**Background**

Builders of machine tools and robots need an AC servo motor to turn ball screws and reducers. It bolts to the machine by its front flange and takes its power from an amplifier in a cabinet. The amplifier needs to know the shaft's angle as soon as it is switched on. We are a volume motor builder and expect to sell 40,000 a year.

**Goals**

- 1.6 kW at 3,000 rpm, with 5.1 N m there, 8 N m continuously at stall and 32 N m for seconds when accelerating from low speed.
- Absolute position within 90 arc seconds over a turn. The count of turns survives at least five minutes with the signal cable off.
- The position unit can be changed on the machine without opening the motor.
- Bearings rated for 15,000 hours at full speed, with 690 N across the middle of the shaft's taper and 200 N pushing the shaft into the motor.
- Factory cost below 180 euros.

**Constraints**

- Flange 130 mm square, pilot 110 h7 and 5 mm high, four M8 screws on a 145 mm circle.
- Shaft projecting 58 mm: taper 1:10, 16 mm at its large end and 28 mm long; thread M10 x 1.25, 12 mm long with its undercut; Woodruff key 5 x 6.5.
- At most 245 mm behind the mounting face and 110 mm above the axis. Otherwise it stays inside the flange's square. At most 13.5 kg.
- Amplifier: 182 V at the motor, up to 40 A for seconds. Power plug for an MS3102 18-10P socket; signal plug with ten positions.
- Air up to 40 °C, coolant splash, IP65 with both plugs mated. There is no cooling air; the machine's metal face may take heat.
- Our presses deliver one piece a stroke. New tools must pay back within a year.

---

**What the shaft and the heat ask for**

At 3,000 rpm, 5.1 N m × 314 rad/s gives the 1.6 kW. The hard cases are 8 N m held at stall, which sets the heat, and 32 N m for seconds, which sets the iron and magnets.

The 690 N acts 32 mm in front of the mounting face. With bearings centred 11.5 and 158 mm behind it, the front one carries 690 × 190 / 146.5 = 895 N and the rear one 205 N.

**The stack as the outer wall**

A tube round the stator is the usual housing. Inside a body 127 mm across flats, a 4 mm tube would cut the iron behind the slots from 7.5 to 3.5 mm. Each tooth is 10.5 mm wide and its flux divides in two, so about 5.25 mm is needed. I leave the tube out. Eight-sided sheets form the wall, clamped between two housings by four M5 bolts in the corners. Paint, resin and sealant must then keep coolant out.

The housings are die-cast A380 aluminium. Iron ones would add about 1.5 kg and use up the mass allowance. Each has a sleeve whose end, turned in one chucking with the bearing seat, enters the 81 mm stator bore by 2 mm with 0.04 mm of play. That centres a rotor with only 0.5 mm of air gap. The sleeves also keep the winding and its leads off the rotor.

At 4 kN a bolt and a friction of 0.1, the clamped faces hold 4 × 4,000 × 0.1 × 0.0615 = 98 N m, three times the peak torque.

**Short coils to save length**

A winding spread over several slots would stand about 30 mm out at each end, and the motor would grow to roughly 260 mm behind the flange. One coil on each of twelve teeth stands out 10.4 mm. Each coil has 28 turns of two 0.9 mm wires, and four in series make a phase.

A hot phase has about 0.58 ohm, so stall at 8.4 A loses 3 × 8.4² × 0.58 = 123 W. The body is 0.42 m round and 0.18 m long. At 100 °C in air at 40 °C it sheds about 0.076 × 12 × 60 = 55 W. The flange must pass the rest into the machine. Held still, one phase can carry √2 × 8.4 = 11.9 A and lose 82 W alone; its hot spot has to be worked out.

The slots are lined with a folded laminate of polyester film and aramid paper, cut on a steel-rule die. PBT-GF30 V0 mouldings carry the end turns.

**Ferrite instead of rare earth**

The rotor is 80 mm in diameter and 106 mm long, so 8 N m needs 8 / (2π × 0.04² × 0.106) = 7.5 kPa of shear in the air gap, and the peak needs 30 kPa. Neodymium magnets on the surface would do this easily, but they cost roughly ten times as much a kilogram. The cost aim decides for ferrite.

Ferrite is too weak on the surface, so the magnets stand like spokes between eight poles. Each pole collects flux from two magnet faces of 23 mm and delivers it through about 25 mm of arc. There are sixteen magnets in two blocks, turned by 7.5° against each other. Cogging repeats every 15°, so its main wave cancels. The second block uses the same sheet turned over, which saves a die.

Stator and rotor need 436 sheets of 0.5 mm a motor, over 17 million a year, so progressive dies pay. With one piece a stroke, the rotor sheet can't be taken from the middle of the stator sheet. I accept that scrap.

Eight rods and two end discs tie the poles together. All are stainless 304; discs of magnetic steel would short the magnets at their ends.

**Shaft and bearings**

The shaft is C45, turned, milled and ground. Its core seat is 26 mm. The overhung load bends it by about 30,000 × 146.5² / (15.6 × 210,000 × 22,400) = 0.009 mm between the bearings, which the air gap doesn't notice.

The front bearing is a 6205, held both ways by a shimmed shoulder, a stamped keeper, the shaft's collar and a circlip. The rear 6204 slides in its seat under a wave washer of 130 N, so it follows heat and the ±0.25 mm scatter of the stack. With a rating of 14 kN, the front bearing lasts (14,000 / 895)³ × 10⁶ / (3,000 × 60) = 21,000 hours. The washer pushes against the 200 N along the shaft, so only 70 N of it reaches this bearing, too little to shorten its life.

**A position unit that comes off by hand**

A code disc on the motor shaft would need no second pair of bearings. But its distance from the read head would shift with the stack's length, and changing it would open the motor. I make the encoder a unit of its own, centred by a 26 mm spigot, clocked by a pin and held by four M4 screws.

Its spindle runs in two 688 bearings. A cross-slotted PPSU disc drives it, with 0.5 mm free at each end. The slots are milled to 4.925 ± 0.025 mm and grip 5 mm tongues, so new ones have no backlash even at the limits. At the tightest, 5.02 - 4.90 = 0.12 mm, the force to slide them is still to be calculated.

The glass disc is shifted under a camera until it runs true within 0.003 mm. At the track radius of 14.5 mm that is 43 arc seconds. The board counts turns by a magnet in the spindle's end, and its capacitor bridges a missing battery.

The encoder base is die cast and turned, the spindle and hub are turned, and the red cover and cap are moulded in PBT-GF30.

**Wires and water**

The power socket stands on a pedestal cast with the rear housing. Its solder cups reach 12 mm below its flange, and the pedestal gives them room. Three phase leads run round the outside of the sleeve. The earth lead ends on its own unpainted boss. Spring pins earth the sheets, and the tie bolts earth the front housing. Service loops let socket, encoder and cap come off.

An FKM lip seal closes the shaft. Sponge gaskets 2 mm thick under cover and cap are squeezed to 1.3 mm against hard stops. A greased O-ring seals the encoder in the cover.

**Order of assembly**

The front bearing and keeper go into the front housing, and the wound, impregnated stator goes onto it. The balanced rotor is guided down through the stator and pressed into the bearing. Circlip and seal follow from the front. Then come the rear housing, tie bolts, earth lug, power socket, cover, coupling and finished encoder. A test stand stores the angle between encoder and winding.

For service, four screws and the thermistor plug free the encoder. The new one is phased afterwards.

**Check against the brief**

- Rated power, stall and peak torque: to be tested. I estimate 5.1 N m at 5.4 A and 180 V, 8.3 N m at 8.4 A, and 32.8 N m at 39 A up to 1,250 rpm. The margins at rated speed and at the peak are thin. Cold magnets raise the voltage, and the amplifier must lead the current to hold it down; the buyer has yet to confirm that it can. Whether 40 A would demagnetise cold ferrite needs a field calculation.
- Position within 90 arc seconds: to be tested. A coupling slot of 4.98 mm would have no grip on the thinnest tongue, also 4.98 mm, and about 0.02 mm of play when hot would mean several arc minutes. At the slots' upper limit of 4.95 mm the grip is 4.98 - 4.95 = 0.03 mm cold, and about 0.03 - 0.02 = 0.01 mm hot. The narrow limits scrap more couplings, and creep of the PPSU in the heat is to be tested. If it uses up that 0.01 mm, a sprung coupling is needed.
- Turn count: about ten minutes expected; to be tested.
- Position unit changed on the machine: met for the exchange itself; phasing the new one there, without the test stand, needs a routine and is to be tested.
- Bearing life: met by load rating, 21,000 hours for 15,000 asked. The life of the grease near 100 °C is to be tested.
- Length behind the flange: met, 219.3 of 245 mm. Height above the axis: met, 98.3 of 110 mm. Width: met, 130 mm, the flange's own.
- Mass: met, 12 of 13.5 kg.
- Flange, shaft end and plugs: met as given, with 130 mm square, pilot 110 h7 × 5 mm, four 9 mm holes on 145 mm; 58 mm projection, taper 1:10 from 16 mm over 28 mm, M10 × 1.25 over 12 mm, key 5 × 6.5; sockets 18-10P and ten-way.
- IP65 and heat at 40 °C: to be tested. The seal's lip may reach 130 °C, hence FKM. Continuous stall relies on a machine face that takes 123 - 55 = 68 W of heat; how cool it must be is not worked out yet.
- Power contacts are rated 23 A, so they may carry 39 A only for seconds.
- Volume and tooling: dies and moulds suit 40,000 a year; their payback within a year is not costed, and needs tool prices.
- Factory cost: not costed; pieces, scrap and labour must be priced against the 180 euros before release. Ferrite, the missing casing, cast housings and one rotor die serve it.

design.py (build123d, millimetres) builds the pieces and their assembly, and ends with product, the parts list, where each made piece names the folder of its shop programs. Part 1 of 3:

FILE: design.py
"""AC servo motor, 1.6 kW at 3,000 rpm, 130 mm flange, taper shaft, absolute encoder.

Most pieces are built with z along the shaft, pointing from the nut to the encoder, and y up.
A station (..._AT) is a distance behind the mounting face.
"""

from math import cos, radians, sin, sqrt, tan

from build123d import *


# ---------------------------------------------------------------- body
FLATS = 127  # across the eight-sided body
FRONT_LEN = 28
STACK_LEN = 112  # gauged under pressure to +-0.25, by a sheet more or less
REAR_LEN = 40
STACK_AT = FRONT_LEN
REAR_AT = STACK_AT + STACK_LEN
END_AT = REAR_AT + REAR_LEN
STOCK = 0.5  # left on cast faces that are machined
CAST_CORNER, CAST_FILLET = 3, 1  # radii
ROOM_FLATS, INNER_DRAFT = 120.6, 2  # inside of both housings
LUG_R, LUG_ANGLE = 4.7, 50  # metal round each bolt and pin, and half the angle of its flanks
CORNER_R, TIE_ANGLE = 61.5, 22.5  # the tie bolts take every second corner
DOWEL_R, FRONT_DOWEL_ANGLE, REAR_DOWEL_ANGLE = 63.5, 67.5, 247.5  # one pin to each housing, which so fits one way only
SLEEVE_OUT, SLEEVE_PLAY = 2, 0.04  # each housing has a sleeve whose turned end pilots in the stator's bore
SLEEVE_BORE, SLEEVE_STOCK, SLEEVE_DRAFT = 76, 0.25, (1, 1.5)  # it also walls the winding and its leads off from the rotor
TIE_D, TIE_LEN, TIE_SHANK, TIE_ROLLED = 5, 153, 4.5, 20  # the bolt and the length of its thread
TIE_HEAD, TIE_KEY = (8.5, 5), (4, 2.8)  # head and socket as ISO 4762
TIE_HOLE, TIE_THREAD = 5.5, 12.5  # clearance in the stack, tapped depth in the front housing
TIE_SEAT, TIE_SEAT_D = 30.5, 9  # counterbore in the rear housing
DOWEL_D, DOWEL_LEN, DOWEL_WALL = 4, 65, 0.8  # ISO 8752 spring pins clock the housings and earth the sheets
DOWEL_OUT, DOWEL_DEPTH = 8, 10  # how far a pin stands out of the stack, and its hole in the housing
PITCH = {2.5: 0.45, 3: 0.5, 4: 0.7, 5: 0.8}  # ISO coarse threads
CLEAR = {2.5: 2.7, 3: 3.4, 4: 4.5}  # ISO 273 clearance holes
GASKET, GASKET_GAP = 1, 0.8  # rubber under the power socket, free and squeezed
SPONGE, SPONGE_GAP = 2, 1.3  # soft gaskets under cover and cap, free and squeezed down to their stops

# ---------------------------------------------------------------- front housing: servo flange 130, pilot 110 h7, 4 x M8 on PCD 145
FLANGE, FLANGE_DIAGONAL = 130, 165
FLANGE_T, FLANGE_CORNER, FLANGE_BLEND = 4.5, 7, 2
MOUNT_PCD, MOUNT_HOLE = 145, 9
BOSS_R, BOSS_H, BOSS_BLEND, BOSS_FLARE = 8.3, 11, 1.2, 4  # round each mounting hole
SCALLOP_R = (9.6, 10.3)  # room for the washer and the key, at the boss and at the stack
FRONT_DRAFT = 2.5
PILOT_D, PILOT_H, PILOT_WALL = 110, 5, 4
FRONT_WEB, RIB_T, RIB_H = 4, 3, 11
FRONT_HUB_R, SEAL_BOSS_R = 30.2, 24
LUG_CORE_D, TIE_CORE, DOWEL_CORE = 6, 11, 14  # pockets that hollow the lugs, and their depths
BOSS_CORE_R, BOSS_CORE = 64, (3.8, 16, 6)  # pockets in the roots of the bolt bosses
FRONT_BEARING, FRONT_BEARING_AT = (25, 52, 15), 4  # 6205, sealed and greased for life
SHIM = (42, 51.8, 0.2)  # DIN 988, picked from 0.1 to 0.4 so that the keeper nips the outer ring
RELIEF_D, RELIEF = 46, 0.5  # the shoulder touches the outer ring only
SEAL, SEAL_STOP_D = (24, 40, 7), 37  # ISO 6194 lip seal, its lip toward the machine
KEEPER_AT = FRONT_BEARING_AT + FRONT_BEARING[2]
KEEPER_D, KEEPER_BORE, KEEPER_T = 74, 45, 2
KEEPER_SCREW_R, KEEPER_THREAD = 31.5, 9.5

# ---------------------------------------------------------------- stator
SHEET, STATOR_CORNER = 0.5, 1.5
STATOR_SHEETS = round(STACK_LEN / SHEET)
TEETH, STATOR_BORE, TOOTH_W = 12, 81, 10.5
HALF_PITCH = 180 / TEETH
SLOT_TOP, SLOT_BOTTOM = 42, 54.6  # from the axis: along the slot's middle, and along the tooth
SLOT_MOUTH, SLOT_CORNER = 3.5, 0.6
LINER_T, LINER_BEND, LINER_CUFF = 0.3, 0.4, 2.5  # the cuff stands out of the stack: 2.8 of creepage from wire to steel
LINER_MOUTH, WEDGE_T = 4, 0.5  # the liner's lips turn in under the tooth tips, and the wedge laps each by 3
INSULATOR_T, INSULATOR_H, INSULATOR_WALL, INSULATOR_PLAY = 3, 13, 1.2, 0.3
FENCE_FROM, FENCE_H = 41.3, 10  # between the end turns and the housing's sleeve
COIL_FROM, COIL_TO = 43, 54.3  # along the tooth: 67 mm2 a side, which 56 wires of 0.97 over the enamel fill to 62 %
NEEDLE_LANE, COIL_BEND = 3, 0.6  # free between neighbours for the winding needle; round the tooth's edges
COIL_WINDOW = (TOOTH_W + 2 * LINER_T + 0.04, STACK_LEN + 2 * INSULATOR_T)
SEPARATOR_FROM, SEPARATOR_TO, SEPARATOR_CUFF = 43, 56, 11  # fills the lane between two phases, out past their end turns
THERMISTOR, THERMISTOR_CAP = (3.5, 8, 2), (0.5, 16)  # its bead; wall and length of the cap that insulates it
LABEL, LABEL_AT = (50, 49, 0.15), 106.5

# ---------------------------------------------------------------- rotor
POLES, AIR_GAP, ROTOR_SHEETS = 8, 0.5, 212
ROTOR_R = STATOR_BORE / 2 - AIR_GAP
ROTOR_LEN = ROTOR_SHEETS * SHEET
ROTOR_AT = STACK_AT + (STACK_LEN - ROTOR_LEN) / 2
BLOCK_SHEETS, STAGGER = ROTOR_SHEETS // 2, 7.5  # two blocks, turned against each other so that their cogging cancels
BLOCK_LEN = BLOCK_SHEETS * SHEET
MAGNET = (23, 9, BLOCK_LEN - 0.5)  # radial, across, along; eight in each block
MAGNET_FROM, MAGNET_PLAY = 15, 0.1
LIP_T, LIP_GAP = 0.9, 6.4  # pole lips that hold the magnets in
RING_R, BRIDGE = 14.1, 0.6  # hub ring of a sheet, and the necks that carry the poles
CORE_D, TONGUE_W, TONGUE_H, KEYWAY_DEPTH = 26, 5, 1.5, 2  # the sheets' seat on the shaft
CORE_PLAY = 0.04  # between sheets and shaft; adhesive fills it
ROD_D, ROD_R, ROD_PLAY = 5, 30, 0.2  # one rod through each pole
DISC_D, DISC_T, DISC_LEAD = 74, 3, 0.3
FRONT_DISC_BORE, REAR_DISC_BORE = 27, 25.5  # stepped, so that each disc grips only in the last 3 of its way
DISC_FIT, ROD_FIT, BEARING_FIT = 0.03, 0.03, 0.01  # tight on the diameter; k5 at the bearings

# ---------------------------------------------------------------- shaft: taper 1:10, M10 x 1.25, Woodruff key 5 x 6.5
PROJECTION = 58
THREAD_D, THREAD_PITCH, THREAD_LEN = 10, 1.25, 12
TAPER_D, TAPER_LEN, TAPER = 16, 28, 1 / 10
TAPER_AT = THREAD_LEN - PROJECTION
NUT_FLATS, NUT_H, NUT_TURN = 14, 8, 43
WASHER = (10.2, 17.8, 2.2)
UNDERCUT_D, UNDERCUT_W = 8.2, 2.5  # behind the thread
KEY, KEY_AT, KEY_DEPTH, KEY_SEAT = (5, 6.5, 16), -31, 4.5, 4.97  # DIN 6888 in a P9 seat
TRACK_AT, COLLAR_D = -13, 32  # where the seal's track begins; shoulder for the front bearing
CIRCLIP_T, GROOVE_D, GROOVE_W = 1.2, 23.9, 1.3  # DIN 471 for 25
REAR_BEARING, REAR_BEARING_AT = (20, 47, 14), REAR_AT + 11  # 6204, sealed and greased for life
WAVE_GAP, WAVES, WAVE_STRIP = 2, 4, (3.8, 0.46)  # the wave washer behind it
DOG_AT = REAR_AT + 26
DOG_D, DOG_W, DOG_H, DOG_LEAD = 14, 5, 3, 0.5  # tongues that drive the encoder
CENTRE_D = 3.2  # 60 degree centres

# ---------------------------------------------------------------- rear housing
PARTING, PARTING_STEP, REAR_DRAFT = 21, 0.2, 1.2  # the seam round the housing, where the die parts
PAD, PAD_TOP = 37.5, 65  # foot of the pedestal; heights are from the axis
PEDESTAL, PEDESTAL_TOP = 35, 75.3
PEDESTAL_BORE, PEDESTAL_DEPTH = 27, 21  # the passage for the leads
WEB_FROM = REAR_BEARING_AT + REAR_BEARING[2] + WAVE_GAP - REAR_AT
WEB_T, REAR_HUB_R, REAR_HUB_FROM = 4, 27.5, 10
TIE_WAIST, DOWEL_CORE_AT = 16, 20  # where the core pins from the rear end
SPIGOT_D, SPIGOT_H, SPIGOT_BOSS_R = 26, 4, 16.8  # centres the encoder
POST_R, POST_BOSS_R, POST_THREAD = 39.5, 4.3, 7.5  # four posts carry the encoder
SCREW_SEAL = (4.1, 7, 1)  # bonded seal under the head of each of their screws
WINDOW, WINDOW_Y = (28, 14), 50.5  # leads pass the web here, outside the sleeve
EARTH, EARTH_H = (25, 42), 3  # boss for the earth screw, spot-faced and kept free of paint
CLOCK_PIN, CLOCK_PLACE, CLOCK_PLAY = (3, 10), (30, 0), 0.05  # ISO 8745 grooved pin: the encoder fits one way only

# ---------------------------------------------------------------- power socket: MS3102 size 18
SOCKET_AT = REAR_AT + PARTING
SOCKET_SCREWS, SOCKET_FLANGE = 27, 3.2
SOCKET_D, SOCKET_H = 28.6, 19
PIN_PITCH, PIN_D = 6.8, 2.4
SOCKET_REAR, CUP_LEN, SOCKET_THREAD = 8, 4, 7.5  # below the flange: insert, solder cups, tapped holes

# ---------------------------------------------------------------- end cover
COVER_AT = END_AT + SPONGE_GAP
COVER_H = 6
HOOD_W, HOOD_TOP, HOOD_H = 74, 51.5, 12.2  # the raised part over the encoder
COVER_WALL, COVER_BORE = 2.4, 89.5
COVER_SCREW_R, COVER_LUG_R, COVER_THREAD = 59, 3.9, 6
COVER_FLOOR, COVER_WELL = 2.2, 6.2  # under and round a screw's head
COVER_STOP_D = 5  # collars that pass the gasket and stand on the housing
COVER_TAB = 3  # four tabs enter the housing

# ---------------------------------------------------------------- inside the encoder
BASE_D, BASE_T, BASE_HUB_R = COVER_BORE - 0.6, 5, 10.6
O_RING, O_GROOVE_W = (86, 2), 2.7  # greased, and squeezed by an eighth, so that a hand draws the encoder off
SMALL_BEARING, SMALL_BEARING_AT = (8, 16, 5), END_AT - 2.5  # two of 688, shielded
SPACER_LEN, SPACER_BORE, LIP_D = 4, 8.05, 14  # the stop between their inner rings, and the lip behind their outer rings
PRELOAD_STRIP, PRELOAD_TURNS = (1.2, 0.2), 3  # a wave spring holds the outer rings apart with 15 N
SMALL_FIT, BOND_PLAY = 0.005, 0.02  # k5 on the spindle; bonded into the base under that preload
COUPLING_D, COUPLING_LEN, COUPLING_GAP = 16, 8, 0.5  # the gap at each end takes up the scatter of the stack's length
COUPLING_GRIP = 0.075  # slots of 4.90 to 4.95 on tongues of 4.98 to 5.02: heat takes 0.02 of the grip
SLOT_PLACE, DOG_PLACE = 0.0125, 0.01  # plus or minus, on each flank of those slots and tongues
SPINDLE_FACE = DOG_AT + COUPLING_LEN + 2 * COUPLING_GAP
NOSE_D, NOSE_LEN = 10, 1.5  # bears on an inner ring
HUB_AT = SMALL_BEARING_AT + 2 * SMALL_BEARING[2] + SPACER_LEN
HUB_D, HUB_T, HUB_PILOT_D, HUB_LEN = 22, 2, 12, 5.2  # carries the code disc
HUB_PLAY, HUB_LEAD = 0.03, 0.3  # bonded on
DISC_SHIFT = 0.15  # room all round the pilot, in which the disc is shifted until its tracks run true
CODE_DISC, TRACK_R = (33.2, 1.1), 14.5  # to suit the iC-PN3312 read head
LED, LED_SEAT, LED_BOSS = (6, 6), 7.5, (4.4, 10)  # its can; height of its seat; radius and height of the boss round it
LED_GROOVE, LED_FLOOR = (4, 30), 2.5  # its sleeved leads leave under the seat: the groove's width and reach, and its floor
COUNTER_MAGNET, GLUE_GAP = (5, 2), 0.1
BOARD_AT = END_AT + 18.5
BOARD_D, BOARD_T, BOARD_FLAT, BOARD_POST_R = 52, 1.6, 20, 22.5
BOARD_PIN, BOARD_PIN_DEPTH, BOARD_PIN_HOLE = (2, 8), 5, 2.05  # two ISO 8741 grooved pins put the read head over the tracks
PIN_CREST = 0.1  # the grooved half of each pin is at least so much larger than its hole in the base
FEED_Y, FEED_D = 25, 7  # thermistor feed-through
HEADER_SIGNAL, HEADER_LED, HEADER_THERMISTOR = (0, -9.5), (0, -19), (0, 15.5)  # places on the board
HEADER_PITCH, HEADER_H, PLUG_H = 1.25, 4.1, 3.2  # JST GH

# ---------------------------------------------------------------- encoder cap and signal socket
CAP_AT = END_AT + BASE_T + SPONGE_GAP
CAP_FLATS, CAP_H, CAP_CORNER, CAP_DRAFT = 70.6, 33, 5, 1
UPPER_SCREW = (34.7, 18.5)
CAP_BOSS, CAP_BOSS_H, CAP_FIN_H = 9, 20, 28.5  # outside the wall, with two fins at the mouth of each
LOWER_SCREW, CAP_LOBE = (30.3, -14.3), 10.6
CAP_WALL, CAP_WELL, CAP_FLOOR = 2.2, 5.1, 3
CAP_POST_D, CAP_POST_H, CAP_THREAD = 5, 4, 5.8  # the cap stands on four posts of the base, whose holes are blind
CAP_PAD_W, CAP_PAD_TOP = 35, 37  # seat of the socket
GUARD, GUARD_AT = (2.4, 13, 7.5), 15  # wall beside the socket, from the cap's rim
SIGNAL_AT = 209
SIGNAL_FLANGE, SIGNAL_SCREWS = (35, 20, 1.8), (29, 13.6)
SIGNAL_D, SIGNAL_H = 15.6, 8.7
SIGNAL_REAR_D, SIGNAL_REAR = 12, 6
SIGNAL_PILOT, SIGNAL_RIB = 4.9, 6  # depth of the screws' holes, and of the ribs that close them inside
SIGNAL_GASKET, SIGNAL_GAP = 0.5, 0.4  # free and squeezed
DUST_D, DUST_H, DUST_WALL = 18.6, 7, 1.4
DUST_TAB_R, DUST_TURN = 10.6, -20  # its pull tab

UP = (Align.CENTER, Align.CENTER, Align.MIN)
DOWN = (Align.CENTER, Align.CENTER, Align.MAX)


# ================================================================ shared outlines and features
def polar(r, angle):
    return r * cos(radians(angle)), r * sin(radians(angle))


def ring_of(r, count, first=0):
    return [polar(r, first + 360 * k / count) for k in range(count)]


def slope(angle):
    return tan(radians(angle))


def level(z):
    return Plane.XY.offset(z)


def top_plane(y, z):
    """Faces up, y above the axis and z along it."""
    return Plane((0, y, z), x_dir=(1, 0, 0), z_dir=(0, 1, 0))


def octagon(flats, corner):
    with BuildSketch() as outline:
        RegularPolygon(flats / 2, 8, major_radius=False, rotation=22.5)
        fillet(outline.vertices(), corner)
    return outline.sketch


def tablet(length, width, corner=0):
    with BuildSketch() as outline:
        Rectangle(length, width)
        if corner:
            fillet(outline.vertices(), corner)
    return outline.sketch


def half_section(points):
    """A turned outline from (radius, z) points."""
    with BuildSketch(Plane.XZ) as section:
        Polygon(*points, align=None)
    return section.sketch


def drafted(outline, z0, z1, angle):
    """The outline at z0, drawn to z1 with walls that lean in by the angle."""
    with BuildPart() as prism:
        extrude(level(z0) * outline, amount=abs(z1 - z0), dir=(0, 0, z1 - z0))
        draft([f for f in prism.faces() if abs(f.normal_at().Z) < 0.5], level(z0), angle if z1 > z0 else -angle)
    return prism.part


def room_outline(lugs, size):
    """The inside of a housing, with a lug of this size round each hole, given by its radius and angle."""
    with BuildSketch() as room:
        RegularPolygon(ROOM_FLATS / 2, 8, major_radius=False, rotation=22.5)
        for r, angle in lugs:
            with Locations(Rot(0, 0, angle) * Pos(r - size / sin(radians(LUG_ANGLE)), 0)):
                Polygon((0, 0), polar(20, -LUG_ANGLE), polar(20, LUG_ANGLE), align=None, mode=Mode.SUBTRACT)
        fillet(room.vertices(), size - 0.8)
    return room.sketch


def cast_sleeve(face, root):
    """Rises from the web at z = root, and stands out of the housing's face at z = face."""
    out = 1 if face > root else -1
    tip, outer, inner = face + out * (SLEEVE_OUT + STOCK), STATOR_BORE / 2 + SLEEVE_STOCK, SLEEVE_BORE / 2
    wider, narrower = (abs(tip - root) * slope(angle) for angle in SLEEVE_DRAFT)
    with BuildPart() as sleeve:
        revolve(half_section([(inner, tip), (outer, tip), (outer + wider, root + out * 0.8), (outer + wider + 0.8, root),
                              (inner - narrower - 0.8, root), (inner - narrower, root + out * 0.8)][::out]), Axis.Z)
    return sleeve.part


def sleeve_pilot(face, out):
    """The turned end of a sleeve, from its tip to just inside the housing's face."""
    r, tip = (STATOR_BORE - SLEEVE_PLAY) / 2, face + out * SLEEVE_OUT
    return [(r - 0.3, tip), (r, tip - out * 0.5), (r, face - out * 0.5), (r + 1, face - out * 0.5)]


def stack_face_cut(face, out):
    """What is turned off toward the stator: the stock on the face, and on the sleeve's pilot."""
    pilot, far, beyond = sleeve_pilot(face, out), FLANGE_DIAGONAL / 2, face + out * (SLEEVE_OUT + 1)
    return half_section([(0, beyond), (0, pilot[0][1]), *pilot, (pilot[-1][0], face), (far, face), (far, beyond)][::out])


def drill_depth(d, thread):
    return thread + 2.5 * PITCH[d]


def tapped_hole(d, thread):
    """A blind tapped hole below z = 0, with its countersink and the drill's point."""
    core, depth = (d - PITCH[d]) / 2, drill_depth(d, thread)
    with BuildPart() as hole:
        revolve(half_section([(0, 0), (d / 2 + 0.2, 0), (d / 2, -0.2), (d / 2, -thread), (core, -thread), (core, -depth),
                              (0, -depth - core * slope(20))]), Axis.Z)
    return hole.part


def dowel_hole(d=DOWEL_D, depth=DOWEL_DEPTH):
    """Reamed H7 below z = 0; the drill goes deeper."""
    r, core = d / 2, d / 2 - 0.1
    with BuildPart() as hole:
        revolve(half_section([(0, 0), (r + 0.3, 0), (r, -0.3), (r, -depth), (core, -depth), (core, -depth - 1),
                              (0, -depth - 1 - core * slope(20))]), Axis.Z)
    return hole.part


TIES, FRONT_DOWEL, REAR_DOWEL = ring_of(CORNER_R, 4, TIE_ANGLE), polar(DOWEL_R, FRONT_DOWEL_ANGLE), polar(DOWEL_R, REAR_DOWEL_ANGLE)
TIE_LUGS = [(CORNER_R, TIE_ANGLE + 90 * k) for k in range(4)]
FRONT_LUGS, REAR_LUGS = [*TIE_LUGS, (DOWEL_R, FRONT_DOWEL_ANGLE)], [*TIE_LUGS, (DOWEL_R, REAR_DOWEL_ANGLE)]
COVER_LUGS, COVER_SCREWS = ([(COVER_SCREW_R, 45 + 90 * k) for k in range(4)], COVER_LUG_R), ring_of(COVER_SCREW_R, 4, 45)
MOUNT_HOLES, KEEPER_SCREWS = ring_of(MOUNT_PCD / 2, 4, 45), ring_of(KEEPER_SCREW_R, 4, TIE_ANGLE)
POSTS, BOARD_POSTS, RODS = ring_of(POST_R, 4, 45), ring_of(BOARD_POST_R, 4, 45), ring_of(ROD_R, POLES)
BOARD_PINS = ring_of(BOARD_POST_R, 2)
CAP_SCREWS = [(side * x, y) for x, y in (UPPER_SCREW, LOWER_SCREW) for side in (1, -1)]
SOCKET_HOLES = ring_of(SOCKET_SCREWS / sqrt(2), 4, 45)
SOCKET_PINS = dict(zip("CBAD", ring_of(PIN_PITCH / sqrt(2), 4, 45)))  # insert 18-10: A to D clockwise from the key, seen from the plug
SIGNAL_HOLES = [(i * SIGNAL_SCREWS[0] / 2, k * SIGNAL_SCREWS[1] / 2) for i in (1, -1) for k in (1, -1)]

# ================================================================ housings
SEAL_FLOOR = SEAL[2] - PILOT_H
PILOT_CUT = [(PILOT_D / 2 - 0.7, -PILOT_H), (PILOT_D / 2, 0.7 - PILOT_H), (PILOT_D / 2, 0), (FLANGE_DIAGONAL / 2 + 1, 0)]
SEAL_BORE = [(SEAL[1] / 2 + 0.5, -PILOT_H), (SEAL[1] / 2, 1 - PILOT_H), (SEAL[1] / 2, SEAL_FLOOR), (SEAL_STOP_D / 2, SEAL_FLOOR)]
SHOULDER_AT = FRONT_BEARING_AT - SHIM[2]
FRONT_BORE = [(FRONT_BEARING[1] / 2 + 0.5, KEEPER_AT), (FRONT_BEARING[1] / 2, KEEPER_AT - 0.5), (FRONT_BEARING[1] / 2, SHOULDER_AT),
              (RELIEF_D / 2, SHOULDER_AT), (RELIEF_D / 2 - RELIEF, SHOULDER_AT - RELIEF), (SEAL_STOP_D / 2, SHOULDER_AT - RELIEF)]
FRONT_WAIST = SEAL_FLOOR + 0.7  # where the cores of the two die halves meet
LUG_CORES = ((TIES, TIE_CORE), ([FRONT_DOWEL], DOWEL_CORE))


def flange_outline():
    with BuildSketch() as outline:
        Rectangle(FLANGE, FLANGE)
        Circle(FLANGE_DIAGONAL / 2, mode=Mode.INTERSECT)
        fillet(outline.vertices(), FLANGE_CORNER)
    return outline.sketch


def bolt_boss():
    """A boss on the back of the flange: round about the bolt, flaring into the body along -x, blended at its foot."""
    wall, wide = (FLATS - MOUNT_PCD) / 2 + 0.3, BOSS_R + 6
    with BuildSketch() as outline:
        side = [(wall - 5, -wide), (wall, -wide), (wall, -BOSS_R), (BOSS_R, -BOSS_R)]
        Polygon(*side, *[(x, -y) for x, y in side[::-1]], align=None)
        fillet(outline.vertices().group_by(Axis.X)[-1], BOSS_R - 0.2)
        fillet([v for v in outline.vertices() if abs(v.X - wall) < 0.01 and abs(v.Y) < wide - 1], BOSS_FLARE)
        fillet([v for v in outline.vertices() if abs(v.Y) > wide - 0.01], 1.9)
    with BuildPart() as boss:
        add(drafted(outline.sketch, FLANGE_T, BOSS_H, 3))
        with BuildSketch(level(FLANGE_T)):
            Circle(BOSS_R + BOSS_BLEND + 0.2)
            with Locations((wall / 2 - 3.5, 0)):
                Rectangle(7 - wall, 2 * wide + 4)
        extrude(amount=-2)
        fillet(boss.faces().sort_by(Axis.Z)[-1].edges() + boss.faces().filter_by(Plane.XY).sort_by(Axis.Z)[1].inner_wires()[0].edges(), BOSS_BLEND)
    return boss.part


def cast_front_housing():
    root_flats = FLATS + 2 * FRONT_LEN * slope(FRONT_DRAFT)
    foot = root_flats / 2 - FLANGE_T * slope(FRONT_DRAFT)
    face, top = -PILOT_H - STOCK, FRONT_LEN + STOCK
    with BuildPart() as room:
        add(drafted(room_outline(FRONT_LUGS, LUG_R), top, FRONT_WEB, INNER_DRAFT))
        fillet(room.edges().group_by(Axis.Z)[0], CAST_FILLET)
    with BuildPart() as blend:  # between each slanted flat and the flange
        with BuildSketch(Plane.XZ) as corner:
            Polygon((foot - 1, 1), (foot + 3, 1), (foot + 3, FLANGE_T), (foot, FLANGE_T), (foot - 0.3, FLANGE_T + 3),
                    (foot - 1, FLANGE_T + 3), align=None)
            fillet([v for v in corner.vertices() if abs(v.X - foot) < 0.01], FLANGE_BLEND)
        extrude(amount=FLATS / 2 * slope(22.5) - CAST_CORNER, both=True)
    with BuildPart() as casting:
        add(drafted(flange_outline(), 0, FLANGE_T, FRONT_DRAFT))
        fillet(casting.edges().group_by(Axis.Z)[-1], CAST_FILLET)
        add(drafted(flange_outline(), 0, -STOCK, FRONT_DRAFT))
        add(drafted(octagon(root_flats, CAST_CORNER + 1), 0, top, FRONT_DRAFT))
        with PolarLocations(0, 4, 45):
            add(blend.part)
        with PolarLocations(MOUNT_PCD / 2, 4, 45):
            add(bolt_boss())
        with Locations(*[(x, y, BOSS_H) for x, y in MOUNT_HOLES]):
            Cone(*SCALLOP_R, top - BOSS_H, align=UP, mode=Mode.SUBTRACT)
            Cone(MOUNT_HOLE / 2 - 0.8, MOUNT_HOLE / 2 - 0.25, BOSS_H + STOCK, align=DOWN, mode=Mode.SUBTRACT)
        add(room.part, mode=Mode.SUBTRACT)
        # pilot, seal boss and bearing hub
        pilot_in = PILOT_D / 2 - PILOT_WALL
        revolve(half_section([(pilot_in - 1.2, -STOCK), (pilot_in - 0.3, -1.4), (pilot_in, face), (PILOT_D / 2 + 0.35, face),
                              (PILOT_D / 2 + 0.6, -STOCK)]), Axis.Z)
        revolve(half_section([(0, face), (SEAL_BOSS_R, face), (SEAL_BOSS_R + 0.3, -1.4), (SEAL_BOSS_R + 1.2, -STOCK), (FRONT_HUB_R + 1.5, FRONT_WEB),
                              (FRONT_HUB_R + 0.5, FRONT_WEB + 1), (FRONT_HUB_R, KEEPER_AT + STOCK), (0, KEEPER_AT + STOCK)]), Axis.Z)
        with PolarLocations((FRONT_HUB_R + CORNER_R) / 2 + 2, 8, TIE_ANGLE):  # ribs from the hub to the corners
            add(drafted(tablet(CORNER_R - FRONT_HUB_R + 8, RIB_T + 0.8), FRONT_WEB - 1, RIB_H, 3))
        with Locations(*[(x, y, KEEPER_AT + STOCK) for x, y in KEEPER_SCREWS]):
            Cone(4.7, 4.1, KEEPER_AT + STOCK - FRONT_WEB + 1, align=DOWN)
        add(cast_sleeve(FRONT_LEN, FRONT_WEB))
        with PolarLocations((KEEPER_SCREW_R + SLEEVE_BORE / 2) / 2 + 1, 4, TIE_ANGLE):  # each keeper boss is tied to the sleeve
            add(drafted(tablet(SLEEVE_BORE / 2 - KEEPER_SCREW_R, 2 * RIB_T), FRONT_WEB - 1, KEEPER_AT - 1, 3))
        # cored holes
        revolve(half_section([(0, face), (SEAL[1] / 2 - 0.3, face), (SEAL[1] / 2 - 0.7, SEAL_FLOOR - STOCK),
                              (SEAL_STOP_D / 2 - 0.4, SEAL_FLOOR - STOCK), (SEAL_STOP_D / 2 - 0.6, FRONT_WAIST),
                              (SEAL_STOP_D / 2 - 0.4, SHOULDER_AT + 0.3), (FRONT_BEARING[1] / 2 - 0.8, SHOULDER_AT + 0.3),
                              (FRONT_BEARING[1] / 2 - 0.25, KEEPER_AT + STOCK), (0, KEEPER_AT + STOCK)]), Axis.Z, mode=Mode.SUBTRACT)
        with Locations(*[(x, y, top) for x, y in TIES]):
            Cone(1.4, 1.95, 12, align=DOWN, mode=Mode.SUBTRACT)
        with Locations((*FRONT_DOWEL, top)):
            Cone(1.3, 1.75, DOWEL_DEPTH + 1, align=DOWN, mode=Mode.SUBTRACT)
        for places, depth in LUG_CORES:  # the lugs are hollowed from the mounting face
            with Locations(*[(x, y, -STOCK) for x, y in places]):
                Cone(LUG_CORE_D / 2, LUG_CORE_D / 2 - 0.6, depth, align=UP, mode=Mode.SUBTRACT)
        with PolarLocations(BOSS_CORE_R, 4, 45):  # and so are the roots of the bolt bosses
            add(drafted(tablet(*BOSS_CORE[:2], 1.7), -STOCK, BOSS_CORE[2], 3), mode=Mode.SUBTRACT)
    return casting.part


def make_front_housing():
    far = FLANGE_DIAGONAL / 2 + 1
    with BuildPart() as housing:
        add(cast_front_housing())
        revolve(half_section([(0, -PILOT_H), *PILOT_CUT, (far, -PILOT_H - 1), (0, -PILOT_H - 1)]), Axis.Z, mode=Mode.SUBTRACT)
        revolve(half_section([(0, -PILOT_H), *SEAL_BORE, *FRONT_BORE[::-1], (KEEPER_D / 2, KEEPER_AT), (KEEPER_D / 2, FRONT_LEN),
                              (0, FRONT_LEN)]), Axis.Z, mode=Mode.SUBTRACT)
        revolve(stack_face_cut(FRONT_LEN, 1), Axis.Z, mode=Mode.SUBTRACT)
        with Locations(*MOUNT_HOLES):
            Cylinder(MOUNT_HOLE / 2, BOSS_H, align=UP, mode=Mode.SUBTRACT)
        with Locations(*[(x, y, FRONT_LEN) for x, y in TIES]):
            add(tapped_hole(TIE_D, TIE_THREAD), mode=Mode.SUBTRACT)
        with Locations((*FRONT_DOWEL, FRONT_LEN)):
            add(dowel_hole(), mode=Mode.SUBTRACT)
        with Locations(*[(x, y, KEEPER_AT) for x, y in KEEPER_SCREWS]):
            add(tapped_hole(4, KEEPER_THREAD), mode=Mode.SUBTRACT)
    return housing.part


WEB_TO, WEB_MID = WEB_FROM + WEB_T, WEB_FROM + WEB_T / 2
CLOCK_DEPTH = CLOCK_PIN[1] - BASE_T + 1
REAR_FLATS = FLATS + 2 * PARTING * slope(REAR_DRAFT)  # at the parting line
REAR_BORE = [(REAR_BEARING[1] / 2 + 0.7, REAR_HUB_FROM), (REAR_BEARING[1] / 2, REAR_HUB_FROM + 0.7), (REAR_BEARING[1] / 2, WEB_FROM),
             (SPIGOT_D / 2, WEB_FROM)]


def pedestal_core():
    """The passage down through the socket's pedestal."""
    with BuildPart() as core:
        with Locations(top_plane(PEDESTAL_TOP + STOCK, PARTING)):
            add(drafted(tablet(PEDESTAL_BORE, PEDESTAL_BORE, 8.5), 0, -PEDESTAL_DEPTH, 2.2))
    return core.part


def cast_rear_housing():
    top = REAR_LEN + STOCK
    with BuildPart() as winding_room:
        add(drafted(room_outline(REAR_LUGS, LUG_R), -STOCK, WEB_FROM, INNER_DRAFT))
        fillet(winding_room.edges().group_by(Axis.Z)[-1], CAST_FILLET)
    with BuildPart() as wiring_room:
        add(drafted(room_outline(*COVER_LUGS), top, WEB_TO, INNER_DRAFT + 1))
        fillet(wiring_room.edges().group_by(Axis.Z)[0], CAST_FILLET)
    with BuildPart() as casting:
        for end, step in ((-STOCK, 0), (top, PARTING_STEP)):
            add(drafted(octagon(REAR_FLATS + 2 * step, CAST_CORNER + step), PARTING, end, REAR_DRAFT))
        with Locations(top_plane(0, PARTING)):
            add(drafted(tablet(PAD + 2, PAD + 2, 5.5), PAD_TOP - 2, PAD_TOP, 35))
            add(drafted(tablet(PEDESTAL + 0.6, PEDESTAL + 0.6, 3.5), PAD_TOP, PEDESTAL_TOP + STOCK, 1.6))
        add([winding_room.part, wiring_room.part], mode=Mode.SUBTRACT)
        # sleeve, bearing hub, encoder seat with its posts and ribs, bosses for the earth screw and the encoder's pin
        add(cast_sleeve(0, WEB_FROM))
        revolve(half_section([(0, REAR_HUB_FROM - STOCK), (REAR_HUB_R, REAR_HUB_FROM - STOCK), (REAR_HUB_R + 0.6, WEB_FROM - 1),
                              (REAR_HUB_R + 1.6, WEB_FROM), (SPIGOT_BOSS_R + 1.5, WEB_TO),
                              (SPIGOT_BOSS_R + 0.5, WEB_TO + 1), (SPIGOT_BOSS_R, top), (0, top)]), Axis.Z)
        with Locations(*[(x, y, WEB_MID) for x, y in POSTS]):
            Cone(POST_BOSS_R + 0.6, POST_BOSS_R, top - WEB_MID, align=UP)
        with PolarLocations((SPIGOT_BOSS_R + POST_R) / 2 - 1, 4, 45):
            add(drafted(tablet(POST_R - SPIGOT_BOSS_R + 1, RIB_T + 0.8), WEB_MID, REAR_LEN - 2, 3))
        with Locations((*EARTH, WEB_MID)):
            Cone(4.9, 4.4, WEB_TO + EARTH_H + STOCK - WEB_MID, align=UP)
        with Locations((*CLOCK_PLACE, WEB_MID)):
            Cone(3.9, 3.3, top - WEB_MID, align=UP)
        # cored holes
        with Locations((0, WINDOW_Y)):
            for face in (WEB_FROM, WEB_TO):
                add(drafted(tablet(*WINDOW, 4), WEB_MID, face, -6), mode=Mode.SUBTRACT)
        add(pedestal_core(), mode=Mode.SUBTRACT)
        revolve(half_section([(0, REAR_HUB_FROM - STOCK), (REAR_BEARING[1] / 2 - 0.25, REAR_HUB_FROM - STOCK),
                              (REAR_BEARING[1] / 2 - 0.85, WEB_FROM - STOCK), (SPIGOT_D / 2 - 0.5, WEB_FROM - STOCK),
                              (SPIGOT_D / 2 - 0.8, WEB_MID), (SPIGOT_D / 2 - 0.25, top), (0, top)]), Axis.Z, mode=Mode.SUBTRACT)
        with Locations(*[(x, y, TIE_WAIST) for x, y in TIES]):
            Cone(2.6, 1.95, TIE_WAIST + STOCK, align=DOWN, mode=Mode.SUBTRACT)
            Cone(1.95, 2.6, WEB_TO + 1 - TIE_WAIST, align=UP, mode=Mode.SUBTRACT)
        with Locations((*REAR_DOWEL, -STOCK)):
            Cone(1.75, 1.3, DOWEL_DEPTH + 1, align=UP, mode=Mode.SUBTRACT)
        with Locations(*[(x, y, top) for x, y in POSTS]):
            Cone(1.15, 1.55, POST_THREAD + 1, align=DOWN, mode=Mode.SUBTRACT)
        with Locations((*polar(DOWEL_R - 1.5, REAR_DOWEL_ANGLE), DOWEL_CORE_AT)):
            Cone(1.4, 2, WEB_TO + 1 - DOWEL_CORE_AT, align=UP, mode=Mode.SUBTRACT)
    return casting.part


def make_rear_housing():
    with BuildPart() as housing:
        add(cast_rear_housing())
        revolve(stack_face_cut(0, -1), Axis.Z, mode=Mode.SUBTRACT)
        split(bisect_by=level(REAR_LEN), keep=Keep.BOTTOM)
        split(bisect_by=top_plane(PEDESTAL_TOP, 0), keep=Keep.BOTTOM)
        revolve(half_section([(0, 0), (REAR_HUB_R + 2, 0), (REAR_HUB_R + 2, REAR_HUB_FROM), *REAR_BORE, (SPIGOT_D / 2, REAR_LEN - 0.5),
                              (SPIGOT_D / 2 + 0.5, REAR_LEN), (0, REAR_LEN)]), Axis.Z, mode=Mode.SUBTRACT)
        with Locations(*[(x, y, TIE_SEAT) for x, y in TIES]):
            Cylinder(TIE_HOLE / 2, TIE_SEAT, align=DOWN, mode=Mode.SUBTRACT)
            Cylinder(TIE_SEAT_D / 2, REAR_LEN - TIE_SEAT, align=UP, mode=Mode.SUBTRACT)
        with Locations(Pos(*REAR_DOWEL) * Rot(180, 0, 0)):
            add(dowel_hole(), mode=Mode.SUBTRACT)
        with Locations((*CLOCK_PLACE, REAR_LEN)):
            add(dowel_hole(CLOCK_PIN[0] + CLOCK_PLAY, CLOCK_DEPTH), mode=Mode.SUBTRACT)
        with Locations(*[(x, y, REAR_LEN) for x, y in COVER_SCREWS]):
            add(tapped_hole(3, COVER_THREAD), mode=Mode.SUBTRACT)
        with Locations(*[(x, y, REAR_LEN) for x, y in POSTS]):
            add(tapped_hole(4, POST_THREAD), mode=Mode.SUBTRACT)
        with Locations((*EARTH, WEB_TO + EARTH_H)):
            Cylinder(TIE_SEAT_D / 2, 2 * STOCK, align=UP, mode=Mode.SUBTRACT)
            Cylinder(2, WEB_T + EARTH_H + 1, align=DOWN, mode=Mode.SUBTRACT)
        with Locations(top_plane(PEDESTAL_TOP, PARTING)):
            with Locations(*SOCKET_HOLES):
                add(tapped_hole(3, SOCKET_THREAD), mode=Mode.SUBTRACT)
    return housing.part


def make_bearing_keeper():
    with BuildPart() as keeper:
        Cylinder(KEEPER_D / 2, KEEPER_T, align=UP)
        Hole(KEEPER_BORE / 2)
        with Locations(*KEEPER_SCREWS):
            Hole(CLEAR[4] / 2)
    return keeper.part


TIE_BLANK = [(TIE_SHANK / 2 - 0.4, -TIE_LEN), (TIE_SHANK / 2, 0.7 - TIE_LEN), (TIE_SHANK / 2, -0.3), (TIE_SHANK / 2 + 0.3, 0),
             (TIE_HEAD[0] / 2 - 0.2, 0), (TIE_HEAD[0] / 2, 0.2), (TIE_HEAD[0] / 2, TIE_HEAD[1] - 0.4), (TIE_HEAD[0] / 2 - 0.4, TIE_HEAD[1])]


def make_tie_bolt():
    """The shank stays at the pitch diameter; the thread is rolled up from it."""
    with BuildPart() as bolt:
        revolve(half_section([(0, -TIE_LEN), *TIE_BLANK, (0, TIE_HEAD[1])]), Axis.Z)
        revolve(half_section([(0, -TIE_LEN), TIE_BLANK[0], (TIE_D / 2, 0.7 - TIE_LEN), (TIE_D / 2, TIE_ROLLED - TIE_LEN),
                              (0, TIE_ROLLED - TIE_LEN)]), Axis.Z)
        with BuildSketch(level(TIE_HEAD[1])):
            RegularPolygon(TIE_KEY[0] / 2, 6, major_radius=False)
        extrude(amount=-TIE_KEY[1], mode=Mode.SUBTRACT)
    return bolt.part


# ================================================================ stator
def turned_by(point, angle):
    return tuple(Vector(*point).rotate(Axis.Z, angle))[:2]


def slot_half_width(r):
    """From the middle of a slot to the flank of its tooth."""
    return r * slope(HALF_PITCH) - TOOTH_W / 2 / cos(radians(HALF_PITCH))


def slot_wall(mouth):
    """Round a slot that lies along +x, from one side of its mouth to the other. Each half of its bottom is square to a tooth."""
    side = [(SLOT_TOP, mouth / 2), (SLOT_TOP, slot_half_width(SLOT_TOP)), turned_by((SLOT_BOTTOM, -TOOTH_W / 2), HALF_PITCH)]
    return [*[(x, -y) for x, y in side], (SLOT_BOTTOM / cos(radians(HALF_PITCH)), 0), *side[::-1]]


def slot_outline():
    """One slot along +x, with its mouth running into the bore."""
    inside = STATOR_BORE / 2 - 2
    with BuildSketch() as slot:
        Polygon((inside, -SLOT_MOUTH / 2), *slot_wall(SLOT_MOUTH), (inside, SLOT_MOUTH / 2), align=None)
        fillet([v for v in slot.vertices() if abs(v.Y) > SLOT_MOUTH], SLOT_CORNER)
    return slot.sketch


def make_stator_lamination():
    with BuildPart() as sheet:
        with BuildSketch():
            add(octagon(FLATS, STATOR_CORNER))
            Circle(STATOR_BORE / 2, mode=Mode.SUBTRACT)
            with PolarLocations(0, TEETH, TIE_ANGLE + HALF_PITCH):
                add(slot_outline(), mode=Mode.SUBTRACT)
            with Locations(*TIES):
                Circle(TIE_HOLE / 2, mode=Mode.SUBTRACT)
            with Locations(FRONT_DOWEL, REAR_DOWEL):
                Circle(DOWEL_D / 2, mode=Mode.SUBTRACT)
        extrude(amount=SHEET)
    return sheet.part


LINER_LEN, SEPARATOR_LEN = STACK_LEN + 2 * LINER_CUFF, STACK_LEN + 2 * SEPARATOR_CUFF
SEPARATOR_R = NEEDLE_LANE / 2 - 0.01


def make_slot_liner():
    """Folded to lie against the whole wall of a slot."""
    with BuildPart() as liner:
        with BuildSketch():
            with BuildLine():
                FilletPolyline(*slot_wall(LINER_MOUTH), radius=LINER_BEND + LINER_T)
                offset(amount=LINER_T, side=Side.LEFT)
            make_face()
        extrude(amount=LINER_LEN)
    return liner.part


WEDGE_W = round(2 * (slot_half_width(SLOT_TOP) - LINER_T - LINER_BEND), 1)


def make_slot_wedge():
    with BuildPart() as wedge:
        extrude(tablet(LINER_LEN, WEDGE_W, 1), amount=WEDGE_T)
    return wedge.part


def make_phase_separator():
    """A strip folded double; its legs lie against the two coils of a slot."""
    with BuildPart() as separator:
        with BuildSketch():
            with Locations((SEPARATOR_FROM, 0)):
                for r, mode in ((SEPARATOR_R, Mode.ADD), (SEPARATOR_R - LINER_T, Mode.SUBTRACT)):
                    SlotCenterToCenter(2 * (SEPARATOR_TO - SEPARATOR_R - SEPARATOR_FROM), 2 * r, mode=mode)
            split(bisect_by=Plane.YZ.offset(SEPARATOR_FROM))
        extrude(amount=SEPARATOR_LEN)
    return separator.part


RING_FROM = SLOT_BOTTOM + 0.1  # the end insulator's ring passes over the liners' cuffs


def make_end_insulator():
    """Covers the ends of the teeth; a fence at each tip and a twelve-sided ring keep the end turns in place."""
    with BuildSketch() as outside:
        RegularPolygon(RING_FROM + INSULATOR_WALL, TEETH, major_radius=False, rotation=HALF_PITCH)
    with BuildSketch() as inside:
        RegularPolygon(RING_FROM, TEETH, major_radius=False, rotation=HALF_PITCH)
    pad, fence = TOOTH_W - 2 * INSULATOR_PLAY, COIL_FROM - FENCE_FROM
    with BuildPart() as insulator:
        add(drafted(outside.sketch, 0, INSULATOR_H, 0.5))
        add(drafted(inside.sketch, 0, INSULATOR_H, -0.5), mode=Mode.SUBTRACT)
        with BuildSketch():
            with PolarLocations(FENCE_FROM, TEETH):
                Rectangle(RING_FROM + INSULATOR_WALL / 2 - FENCE_FROM, pad, align=(Align.MIN, Align.CENTER))
        extrude(amount=INSULATOR_T)
        with PolarLocations(FENCE_FROM + fence / 2, TEETH):
            add(drafted(tablet(fence, pad), INSULATOR_T, FENCE_H, 1))
    return insulator.part


def coil_build(r):
    """Thickness of the winding at this distance from the axis."""
    return r * slope(HALF_PITCH) - NEEDLE_LANE / 2 / cos(radians(HALF_PITCH)) - COIL_WINDOW[0] / 2


def make_coil():
    """28 turns round one tooth, which points along x."""
    with BuildPart() as coil:
        for r in (COIL_FROM, COIL_TO):
            with BuildSketch(Plane.YZ.offset(r)):
                RectangleRounded(COIL_WINDOW[0] + 2 * coil_build(r), COIL_WINDOW[1] + 2 * coil_build(r), COIL_BEND + coil_build(r))
        loft(ruled=True)
        with BuildSketch(Plane.YZ):
            RectangleRounded(*COIL_WINDOW, COIL_BEND)
        extrude(amount=SLOT_BOTTOM, mode=Mode.SUBTRACT)
    return coil.part


def make_rating_label():
    with BuildPart() as label:
        extrude(tablet(*LABEL[:2], 1), amount=LABEL[2])
    return label.part


# ================================================================ rotor
MAGNET_TO = MAGNET_FROM + MAGNET[0]
POLE_HALF = 180 / POLES
POLE_ANGLES = [STAGGER / 2 + 2 * POLE_HALF * k for k in range(POLES)]  # off the tongue and the rods; the rear block's sheets are turned over


def rotor_rim():
    """Eight arched pole faces, joined across the gaps over the magnets."""
    lip = (MAGNET_TO + LIP_T, LIP_GAP / 2)
    with BuildSketch() as rim:
        with BuildLine():
            for pole in POLE_ANGLES:
                start, end = turned_by(lip, pole - POLE_HALF), turned_by((lip[0], -lip[1]), pole + POLE_HALF)
                ThreePointArc(start, polar(ROTOR_R, pole), end)
                Line(end, turned_by(lip, pole + POLE_HALF))
        make_face()
    return rim.sketch


def magnet_pocket():
    """Along +x: the magnet's slot, open between two lips, and a window that leaves the poles on thin bridges."""
    half, inner, outer = MAGNET[1] / 2 + MAGNET_PLAY, MAGNET_FROM - MAGNET_PLAY, MAGNET_TO + MAGNET_PLAY
    beside_bridge = lambda x: x * slope(POLE_HALF) - BRIDGE / 2 / cos(radians(POLE_HALF))
    side = [(inner, 0.7), (RING_R, 1.1), (RING_R - 0.8, beside_bridge(RING_R - 0.8)), (inner + 0.4, beside_bridge(inner + 0.4)), (inner + 2, half),
            (outer, half), (outer, LIP_GAP / 2), (ROTOR_R, LIP_GAP / 2)]
    with BuildSketch() as pocket:
        Polygon(*[(x, -y) for x, y in side], *side[::-1], align=None)
        fillet([v for v in pocket.vertices() if v.X < inner + 3], 0.4)
    return pocket.sketch


def rotor_bore():
    """Slides over the shaft; its tongue lies in the keyway."""
    with BuildSketch() as bore:
        Circle((CORE_D + CORE_PLAY) / 2)
        with Locations((0, CORE_D / 2)):
            RectangleRounded(TONGUE_W - 0.1, 2 * TONGUE_H, 0.4, mode=Mode.SUBTRACT)
    return bore.sketch


def make_rotor_lamination():
    with BuildPart() as sheet:
        with BuildSketch():
            add(rotor_rim())
            add(rotor_bore(), mode=Mode.SUBTRACT)
            with PolarLocations(0, POLES, POLE_ANGLES[0] + POLE_HALF):
                add(magnet_pocket(), mode=Mode.SUBTRACT)
            with Locations(*RODS):
                Circle((ROD_D + ROD_PLAY) / 2, mode=Mode.SUBTRACT)
        extrude(amount=SHEET)
    return sheet.part


def end_disc(bore):
    """Alike on both faces, with a lead-in at every hole."""
    with BuildPart() as disc:
        Cylinder(DISC_D / 2, DISC_T, align=UP)
        Hole(bore / 2)
        with Locations(*RODS):
            Hole(ROD_D / 2)
        chamfer([edge for edge in disc.edges().filter_by(GeomType.CIRCLE) if edge.radius < DISC_D / 2 - 1], DISC_LEAD)
    return disc.part


def make_rotor_disc():
    return end_disc(FRONT_DISC_BORE)


def make_rear_rotor_disc():
    return end_disc(REAR_DISC_BORE)


ROD_LEN, ROD_LEAD = ROTOR_LEN + 2 * DISC_T, 0.4


def make_rotor_rod():
    with BuildPart() as rod:
        Cylinder((ROD_D + ROD_FIT) / 2, ROD_LEN, align=UP)
        chamfer(rod.edges().filter_by(GeomType.CIRCLE), ROD_LEAD)
    return rod.part


def make_magnet():
    with BuildPart() as magnet:
        Box(*MAGNET, align=UP)
        chamfer(magnet.edges(), 0.3)
    return magnet.part


JOURNAL_AT, CORE_AT, SHAFT_END = FRONT_BEARING_AT - 3, ROTOR_AT - DISC_T, DOG_AT + DOG_H
FRONT_JOURNAL, REAR_JOURNAL = FRONT_BEARING[0] + BEARING_FIT, REAR_BEARING[0] + BEARING_FIT
FRONT_SEAT, REAR_SEAT, NECK_D, ROTOR_END = FRONT_DISC_BORE + DISC_FIT, REAR_DISC_BORE + DISC_FIT, REAR_DISC_BORE - 0.1, ROTOR_AT + ROTOR_LEN
CORE_STEPS = [(NECK_D / 2, ROTOR_END + DISC_T + 1), (REAR_SEAT / 2, ROTOR_END + DISC_T), (REAR_SEAT / 2, ROTOR_END), (CORE_D / 2, ROTOR_END - 0.5),
              (CORE_D / 2, ROTOR_AT), (FRONT_SEAT / 2, ROTOR_AT - 0.5), (FRONT_SEAT / 2, CORE_AT)]
SMALL_END = TAPER_D - TAPER_LEN * TAPER
KEY_OFFSET = (SMALL_END + (KEY_AT - TAPER_AT) * TAPER) / 2 - KEY_DEPTH + KEY[2] / 2  # centre of the key's circle
KEYWAY_FROM = ROTOR_AT - TONGUE_W / 2

SHAFT_FRONT = [(THREAD_D / 2 - 1, -PROJECTION), (THREAD_D / 2, 1 - PROJECTION), (THREAD_D / 2, TAPER_AT), (SMALL_END / 2, TAPER_AT),
               (TAPER_D / 2, TAPER_AT + TAPER_LEN),
               (TAPER_D / 2, TRACK_AT - 2), (TAPER_D / 2 + 2, TRACK_AT), (SEAL[0] / 2 - 1, TRACK_AT), (SEAL[0] / 2, TRACK_AT + 2),
               (SEAL[0] / 2, JOURNAL_AT - 0.6), (FRONT_JOURNAL / 2, JOURNAL_AT + 0.2),
               (FRONT_JOURNAL / 2, KEEPER_AT), (COLLAR_D / 2 - 0.5, KEEPER_AT), (COLLAR_D / 2, KEEPER_AT + 0.5), (COLLAR_D / 2, CORE_AT)]
SHAFT_REAR = [(DOG_D / 2 - 0.5, SHAFT_END), (DOG_D / 2, SHAFT_END - 0.5), (DOG_D / 2, DOG_AT), (REAR_JOURNAL / 2 - 0.5, DOG_AT),
              (REAR_JOURNAL / 2, DOG_AT - 1), (REAR_JOURNAL / 2, REAR_BEARING_AT),
              (NECK_D / 2 - 0.3, REAR_BEARING_AT), (NECK_D / 2, REAR_BEARING_AT - 0.6), *CORE_STEPS, (COLLAR_D / 2, CORE_AT)]
CENTRE_DEPTH = CENTRE_D / 2 / slope(30)


def make_shaft():
    with BuildPart() as shaft:
        revolve(half_section([(0, CENTRE_DEPTH - PROJECTION), (CENTRE_D / 2, -PROJECTION), *SHAFT_FRONT, *SHAFT_REAR[-2::-1],
                              (CENTRE_D / 2, SHAFT_END), (0, SHAFT_END - CENTRE_DEPTH)]), Axis.Z)
        for d, width, end in ((UNDERCUT_D, UNDERCUT_W, TAPER_AT), (GROOVE_D, GROOVE_W, FRONT_BEARING_AT)):
            revolve(half_section([(d / 2, end - width), (COLLAR_D, end - width), (COLLAR_D, end), (d / 2, end)]), Axis.Z, mode=Mode.SUBTRACT)
        with BuildSketch(top_plane(CORE_D / 2 - KEYWAY_DEPTH, (KEYWAY_FROM + SHAFT_END) / 2)):
            SlotOverall(SHAFT_END - KEYWAY_FROM, TONGUE_W, rotation=90)
        extrude(amount=KEYWAY_DEPTH + 1, mode=Mode.SUBTRACT)
        with Locations((-KEY_OFFSET, 0, KEY_AT)):
            Cylinder(KEY[2] / 2, KEY_SEAT, rotation=(90, 0, 0), mode=Mode.SUBTRACT)
        with Locations(*[(0, side * (DOG_D + DOG_W) / 2, DOG_AT) for side in (1, -1)]):
            Box(2 * DOG_D, DOG_D, DOG_H, align=UP, mode=Mode.SUBTRACT)
    return shaft.part


# ================================================================ end cover
def hood_outline(inset):
    with BuildSketch() as hood:
        Polygon((HOOD_W / 2 - 1.6 * inset, HOOD_TOP - inset), (1.6 * inset - HOOD_W / 2, HOOD_TOP - inset), (1.2 * inset - 22, 30),
                (22 - 1.2 * inset, 30), align=None)
        fillet(hood.vertices(), 3 - inset / 2)
    return hood.sketch


def make_end_cover():
    ceiling, bore, ring = COVER_H - COVER_WALL, COVER_BORE / 2, COVER_BORE / 2 + COVER_WALL + 0.2
    with BuildPart() as room:
        add(drafted(room_outline(*COVER_LUGS), 0, ceiling, 2))
        add(drafted(hood_outline(COVER_WALL), ceiling, HOOD_H - COVER_WALL, 1.5))
        Cone(ring, ring + 0.3, HOOD_H, align=UP, mode=Mode.SUBTRACT)
    with BuildPart() as hood:
        add(drafted(hood_outline(0), ceiling, HOOD_H, 2))
        fillet(hood.edges().group_by(Axis.Z)[-1], 1.2)
    with BuildPart() as cover:
        add(drafted(octagon(FLATS + 0.5, CAST_CORNER + 1), 0, COVER_H, 2))
        fillet(cover.edges().group_by(Axis.Z)[-1], 1.3)
        add(hood.part)
        add(room.part, mode=Mode.SUBTRACT)
        for inset, end in ((2.9, -COVER_TAB), (1.4, 0)):  # tabs that enter the housing, and their roots in the wall
            with PolarLocations(ROOM_FLATS / 2 - inset, 4):
                add(drafted(tablet(5, 1.7), ceiling + 0.5, end, 1))
        revolve(half_section([(0, 0), (bore - 0.02, 0), (bore + 0.025, COVER_H - 1), (bore + 0.5, COVER_H), (bore + 0.65, HOOD_H), (0, HOOD_H)]),
                Axis.Z, mode=Mode.SUBTRACT)
        with Locations(*COVER_SCREWS):
            Cylinder(COVER_STOP_D / 2, SPONGE_GAP, align=DOWN)
        with Locations(*[(x, y, COVER_FLOOR) for x, y in COVER_SCREWS]):
            Cylinder(CLEAR[3] / 2, COVER_FLOOR + SPONGE_GAP, align=DOWN, mode=Mode.SUBTRACT)
            Cone(COVER_WELL / 2 - 0.1, COVER_WELL / 2, COVER_H - COVER_FLOOR, align=UP, mode=Mode.SUBTRACT)
    return cover.part


def make_cover_gasket():
    with BuildPart() as gasket:
        with BuildSketch():
            add(octagon(FLATS, CAST_CORNER + 1))
            add(room_outline(*COVER_LUGS), mode=Mode.SUBTRACT)
            with Locations(*COVER_SCREWS):
                Circle(COVER_STOP_D / 2, mode=Mode.SUBTRACT)
        extrude(amount=SPONGE)
    return gasket.part


# ================================================================ encoder
COUPLING_SLOT = DOG_W - COUPLING_GRIP


def make_coupling(stock=0):
    """Oldham disc: one slot for the shaft's tongue, one across it for the spindle's. stock: left in the slots by the mould, with draft."""
    half, flank, lead = COUPLING_LEN / 2, COUPLING_SLOT / 2 - stock, 0.4 + stock
    with BuildPart() as coupling:
        revolve(half_section([(1.6, -half), (COUPLING_D / 2 - 0.1, -half), (COUPLING_D / 2, 0), (COUPLING_D / 2 - 0.1, half), (1.6, half),
                              (1.5, 0)]), Axis.Z)
        for plane in (Plane.XZ.rotated((0, 180, 0)), Plane.YZ):
            with BuildSketch(plane):
                side = [(flank - stock / 4, half - DOG_H + stock), (flank, half - lead), (flank + lead, half)]
                Polygon(*side, *[(-x, z) for x, z in side[::-1]], align=None)
            extrude(amount=COUPLING_D, both=True, mode=Mode.SUBTRACT)
        with Locations(*ring_of(COUPLING_D / 2 - 3, 4)):  # cored
            Hole(1.1)
    return coupling.part


LIP_AT = HUB_AT - END_AT
BASE_HUB_H, BOARD_POST_H, BOARD_THREAD = LIP_AT + 1, BOARD_AT - END_AT, 5.5
BASE_SPIGOT = [(SPIGOT_D / 2 - 0.52, -SPIGOT_H), (SPIGOT_D / 2 - 0.02, 0.5 - SPIGOT_H), (SPIGOT_D / 2 - 0.02, 0), (BASE_D / 2 + 1, 0)]
SEAT_D, GROOVE_END = SMALL_BEARING[1] + BOND_PLAY, LED_GROOVE[1] - LED_GROOVE[0] / 2
BASE_BORE = [(SEAT_D / 2 + 0.4, -SPIGOT_H), (SEAT_D / 2, 0.7 - SPIGOT_H), (SEAT_D / 2, LIP_AT), (LIP_D / 2, LIP_AT), (LIP_D / 2, BASE_HUB_H)]


def cast_encoder_base():
    face, rim, bore = -SPIGOT_H - STOCK, BASE_D / 2, SMALL_BEARING[1] / 2
    with BuildPart() as casting:
        revolve(half_section([(bore - 0.25, face), (SPIGOT_D / 2 + 0.3, face), (SPIGOT_D / 2 + 0.6, -STOCK), (rim + 0.6, -STOCK),
                              (rim + 0.35, BASE_T), (BASE_HUB_R + 0.8, BASE_T), (BASE_HUB_R + 0.2, BASE_T + 0.6),
                              (BASE_HUB_R - 0.1, BASE_HUB_H), (LIP_D / 2 - 0.6, BASE_HUB_H), (LIP_D / 2 - 0.4, LIP_AT - STOCK),
                              (bore - 0.85, LIP_AT - STOCK)]), Axis.Z)
        with Locations(*[(x, y, BASE_T) for x, y in BOARD_POSTS]):
            Cone(3.5, 2.9, BOARD_POST_H - BASE_T, align=UP)
        with Locations(*[(x, y, BASE_T) for x, y in BOARD_PINS]):
            Cone(2.9, 2.3, BOARD_POST_H - BASE_T, align=UP)
        with Locations((0, -TRACK_R, BASE_T)):
            Cone(LED_BOSS[0] + 0.3, LED_BOSS[0], LED_BOSS[1] - BASE_T, align=UP)
        with Locations(*[(x, y, BASE_T) for x, y in CAP_SCREWS]):
            Cone(CAP_POST_D / 2 + 0.15, CAP_POST_D / 2, CAP_POST_H, align=UP)
        with Locations(*[(x, y, BASE_T) for x, y in POSTS]):
            Cone(CLEAR[4] / 2 - 0.65, CLEAR[4] / 2 - 0.25, BASE_T + STOCK, align=DOWN, mode=Mode.SUBTRACT)
        with Locations((0, FEED_Y, BASE_T)):
            Cone(FEED_D / 2 - 0.75, FEED_D / 2 - 0.35, BASE_T + STOCK, align=DOWN, mode=Mode.SUBTRACT)
    return casting.part
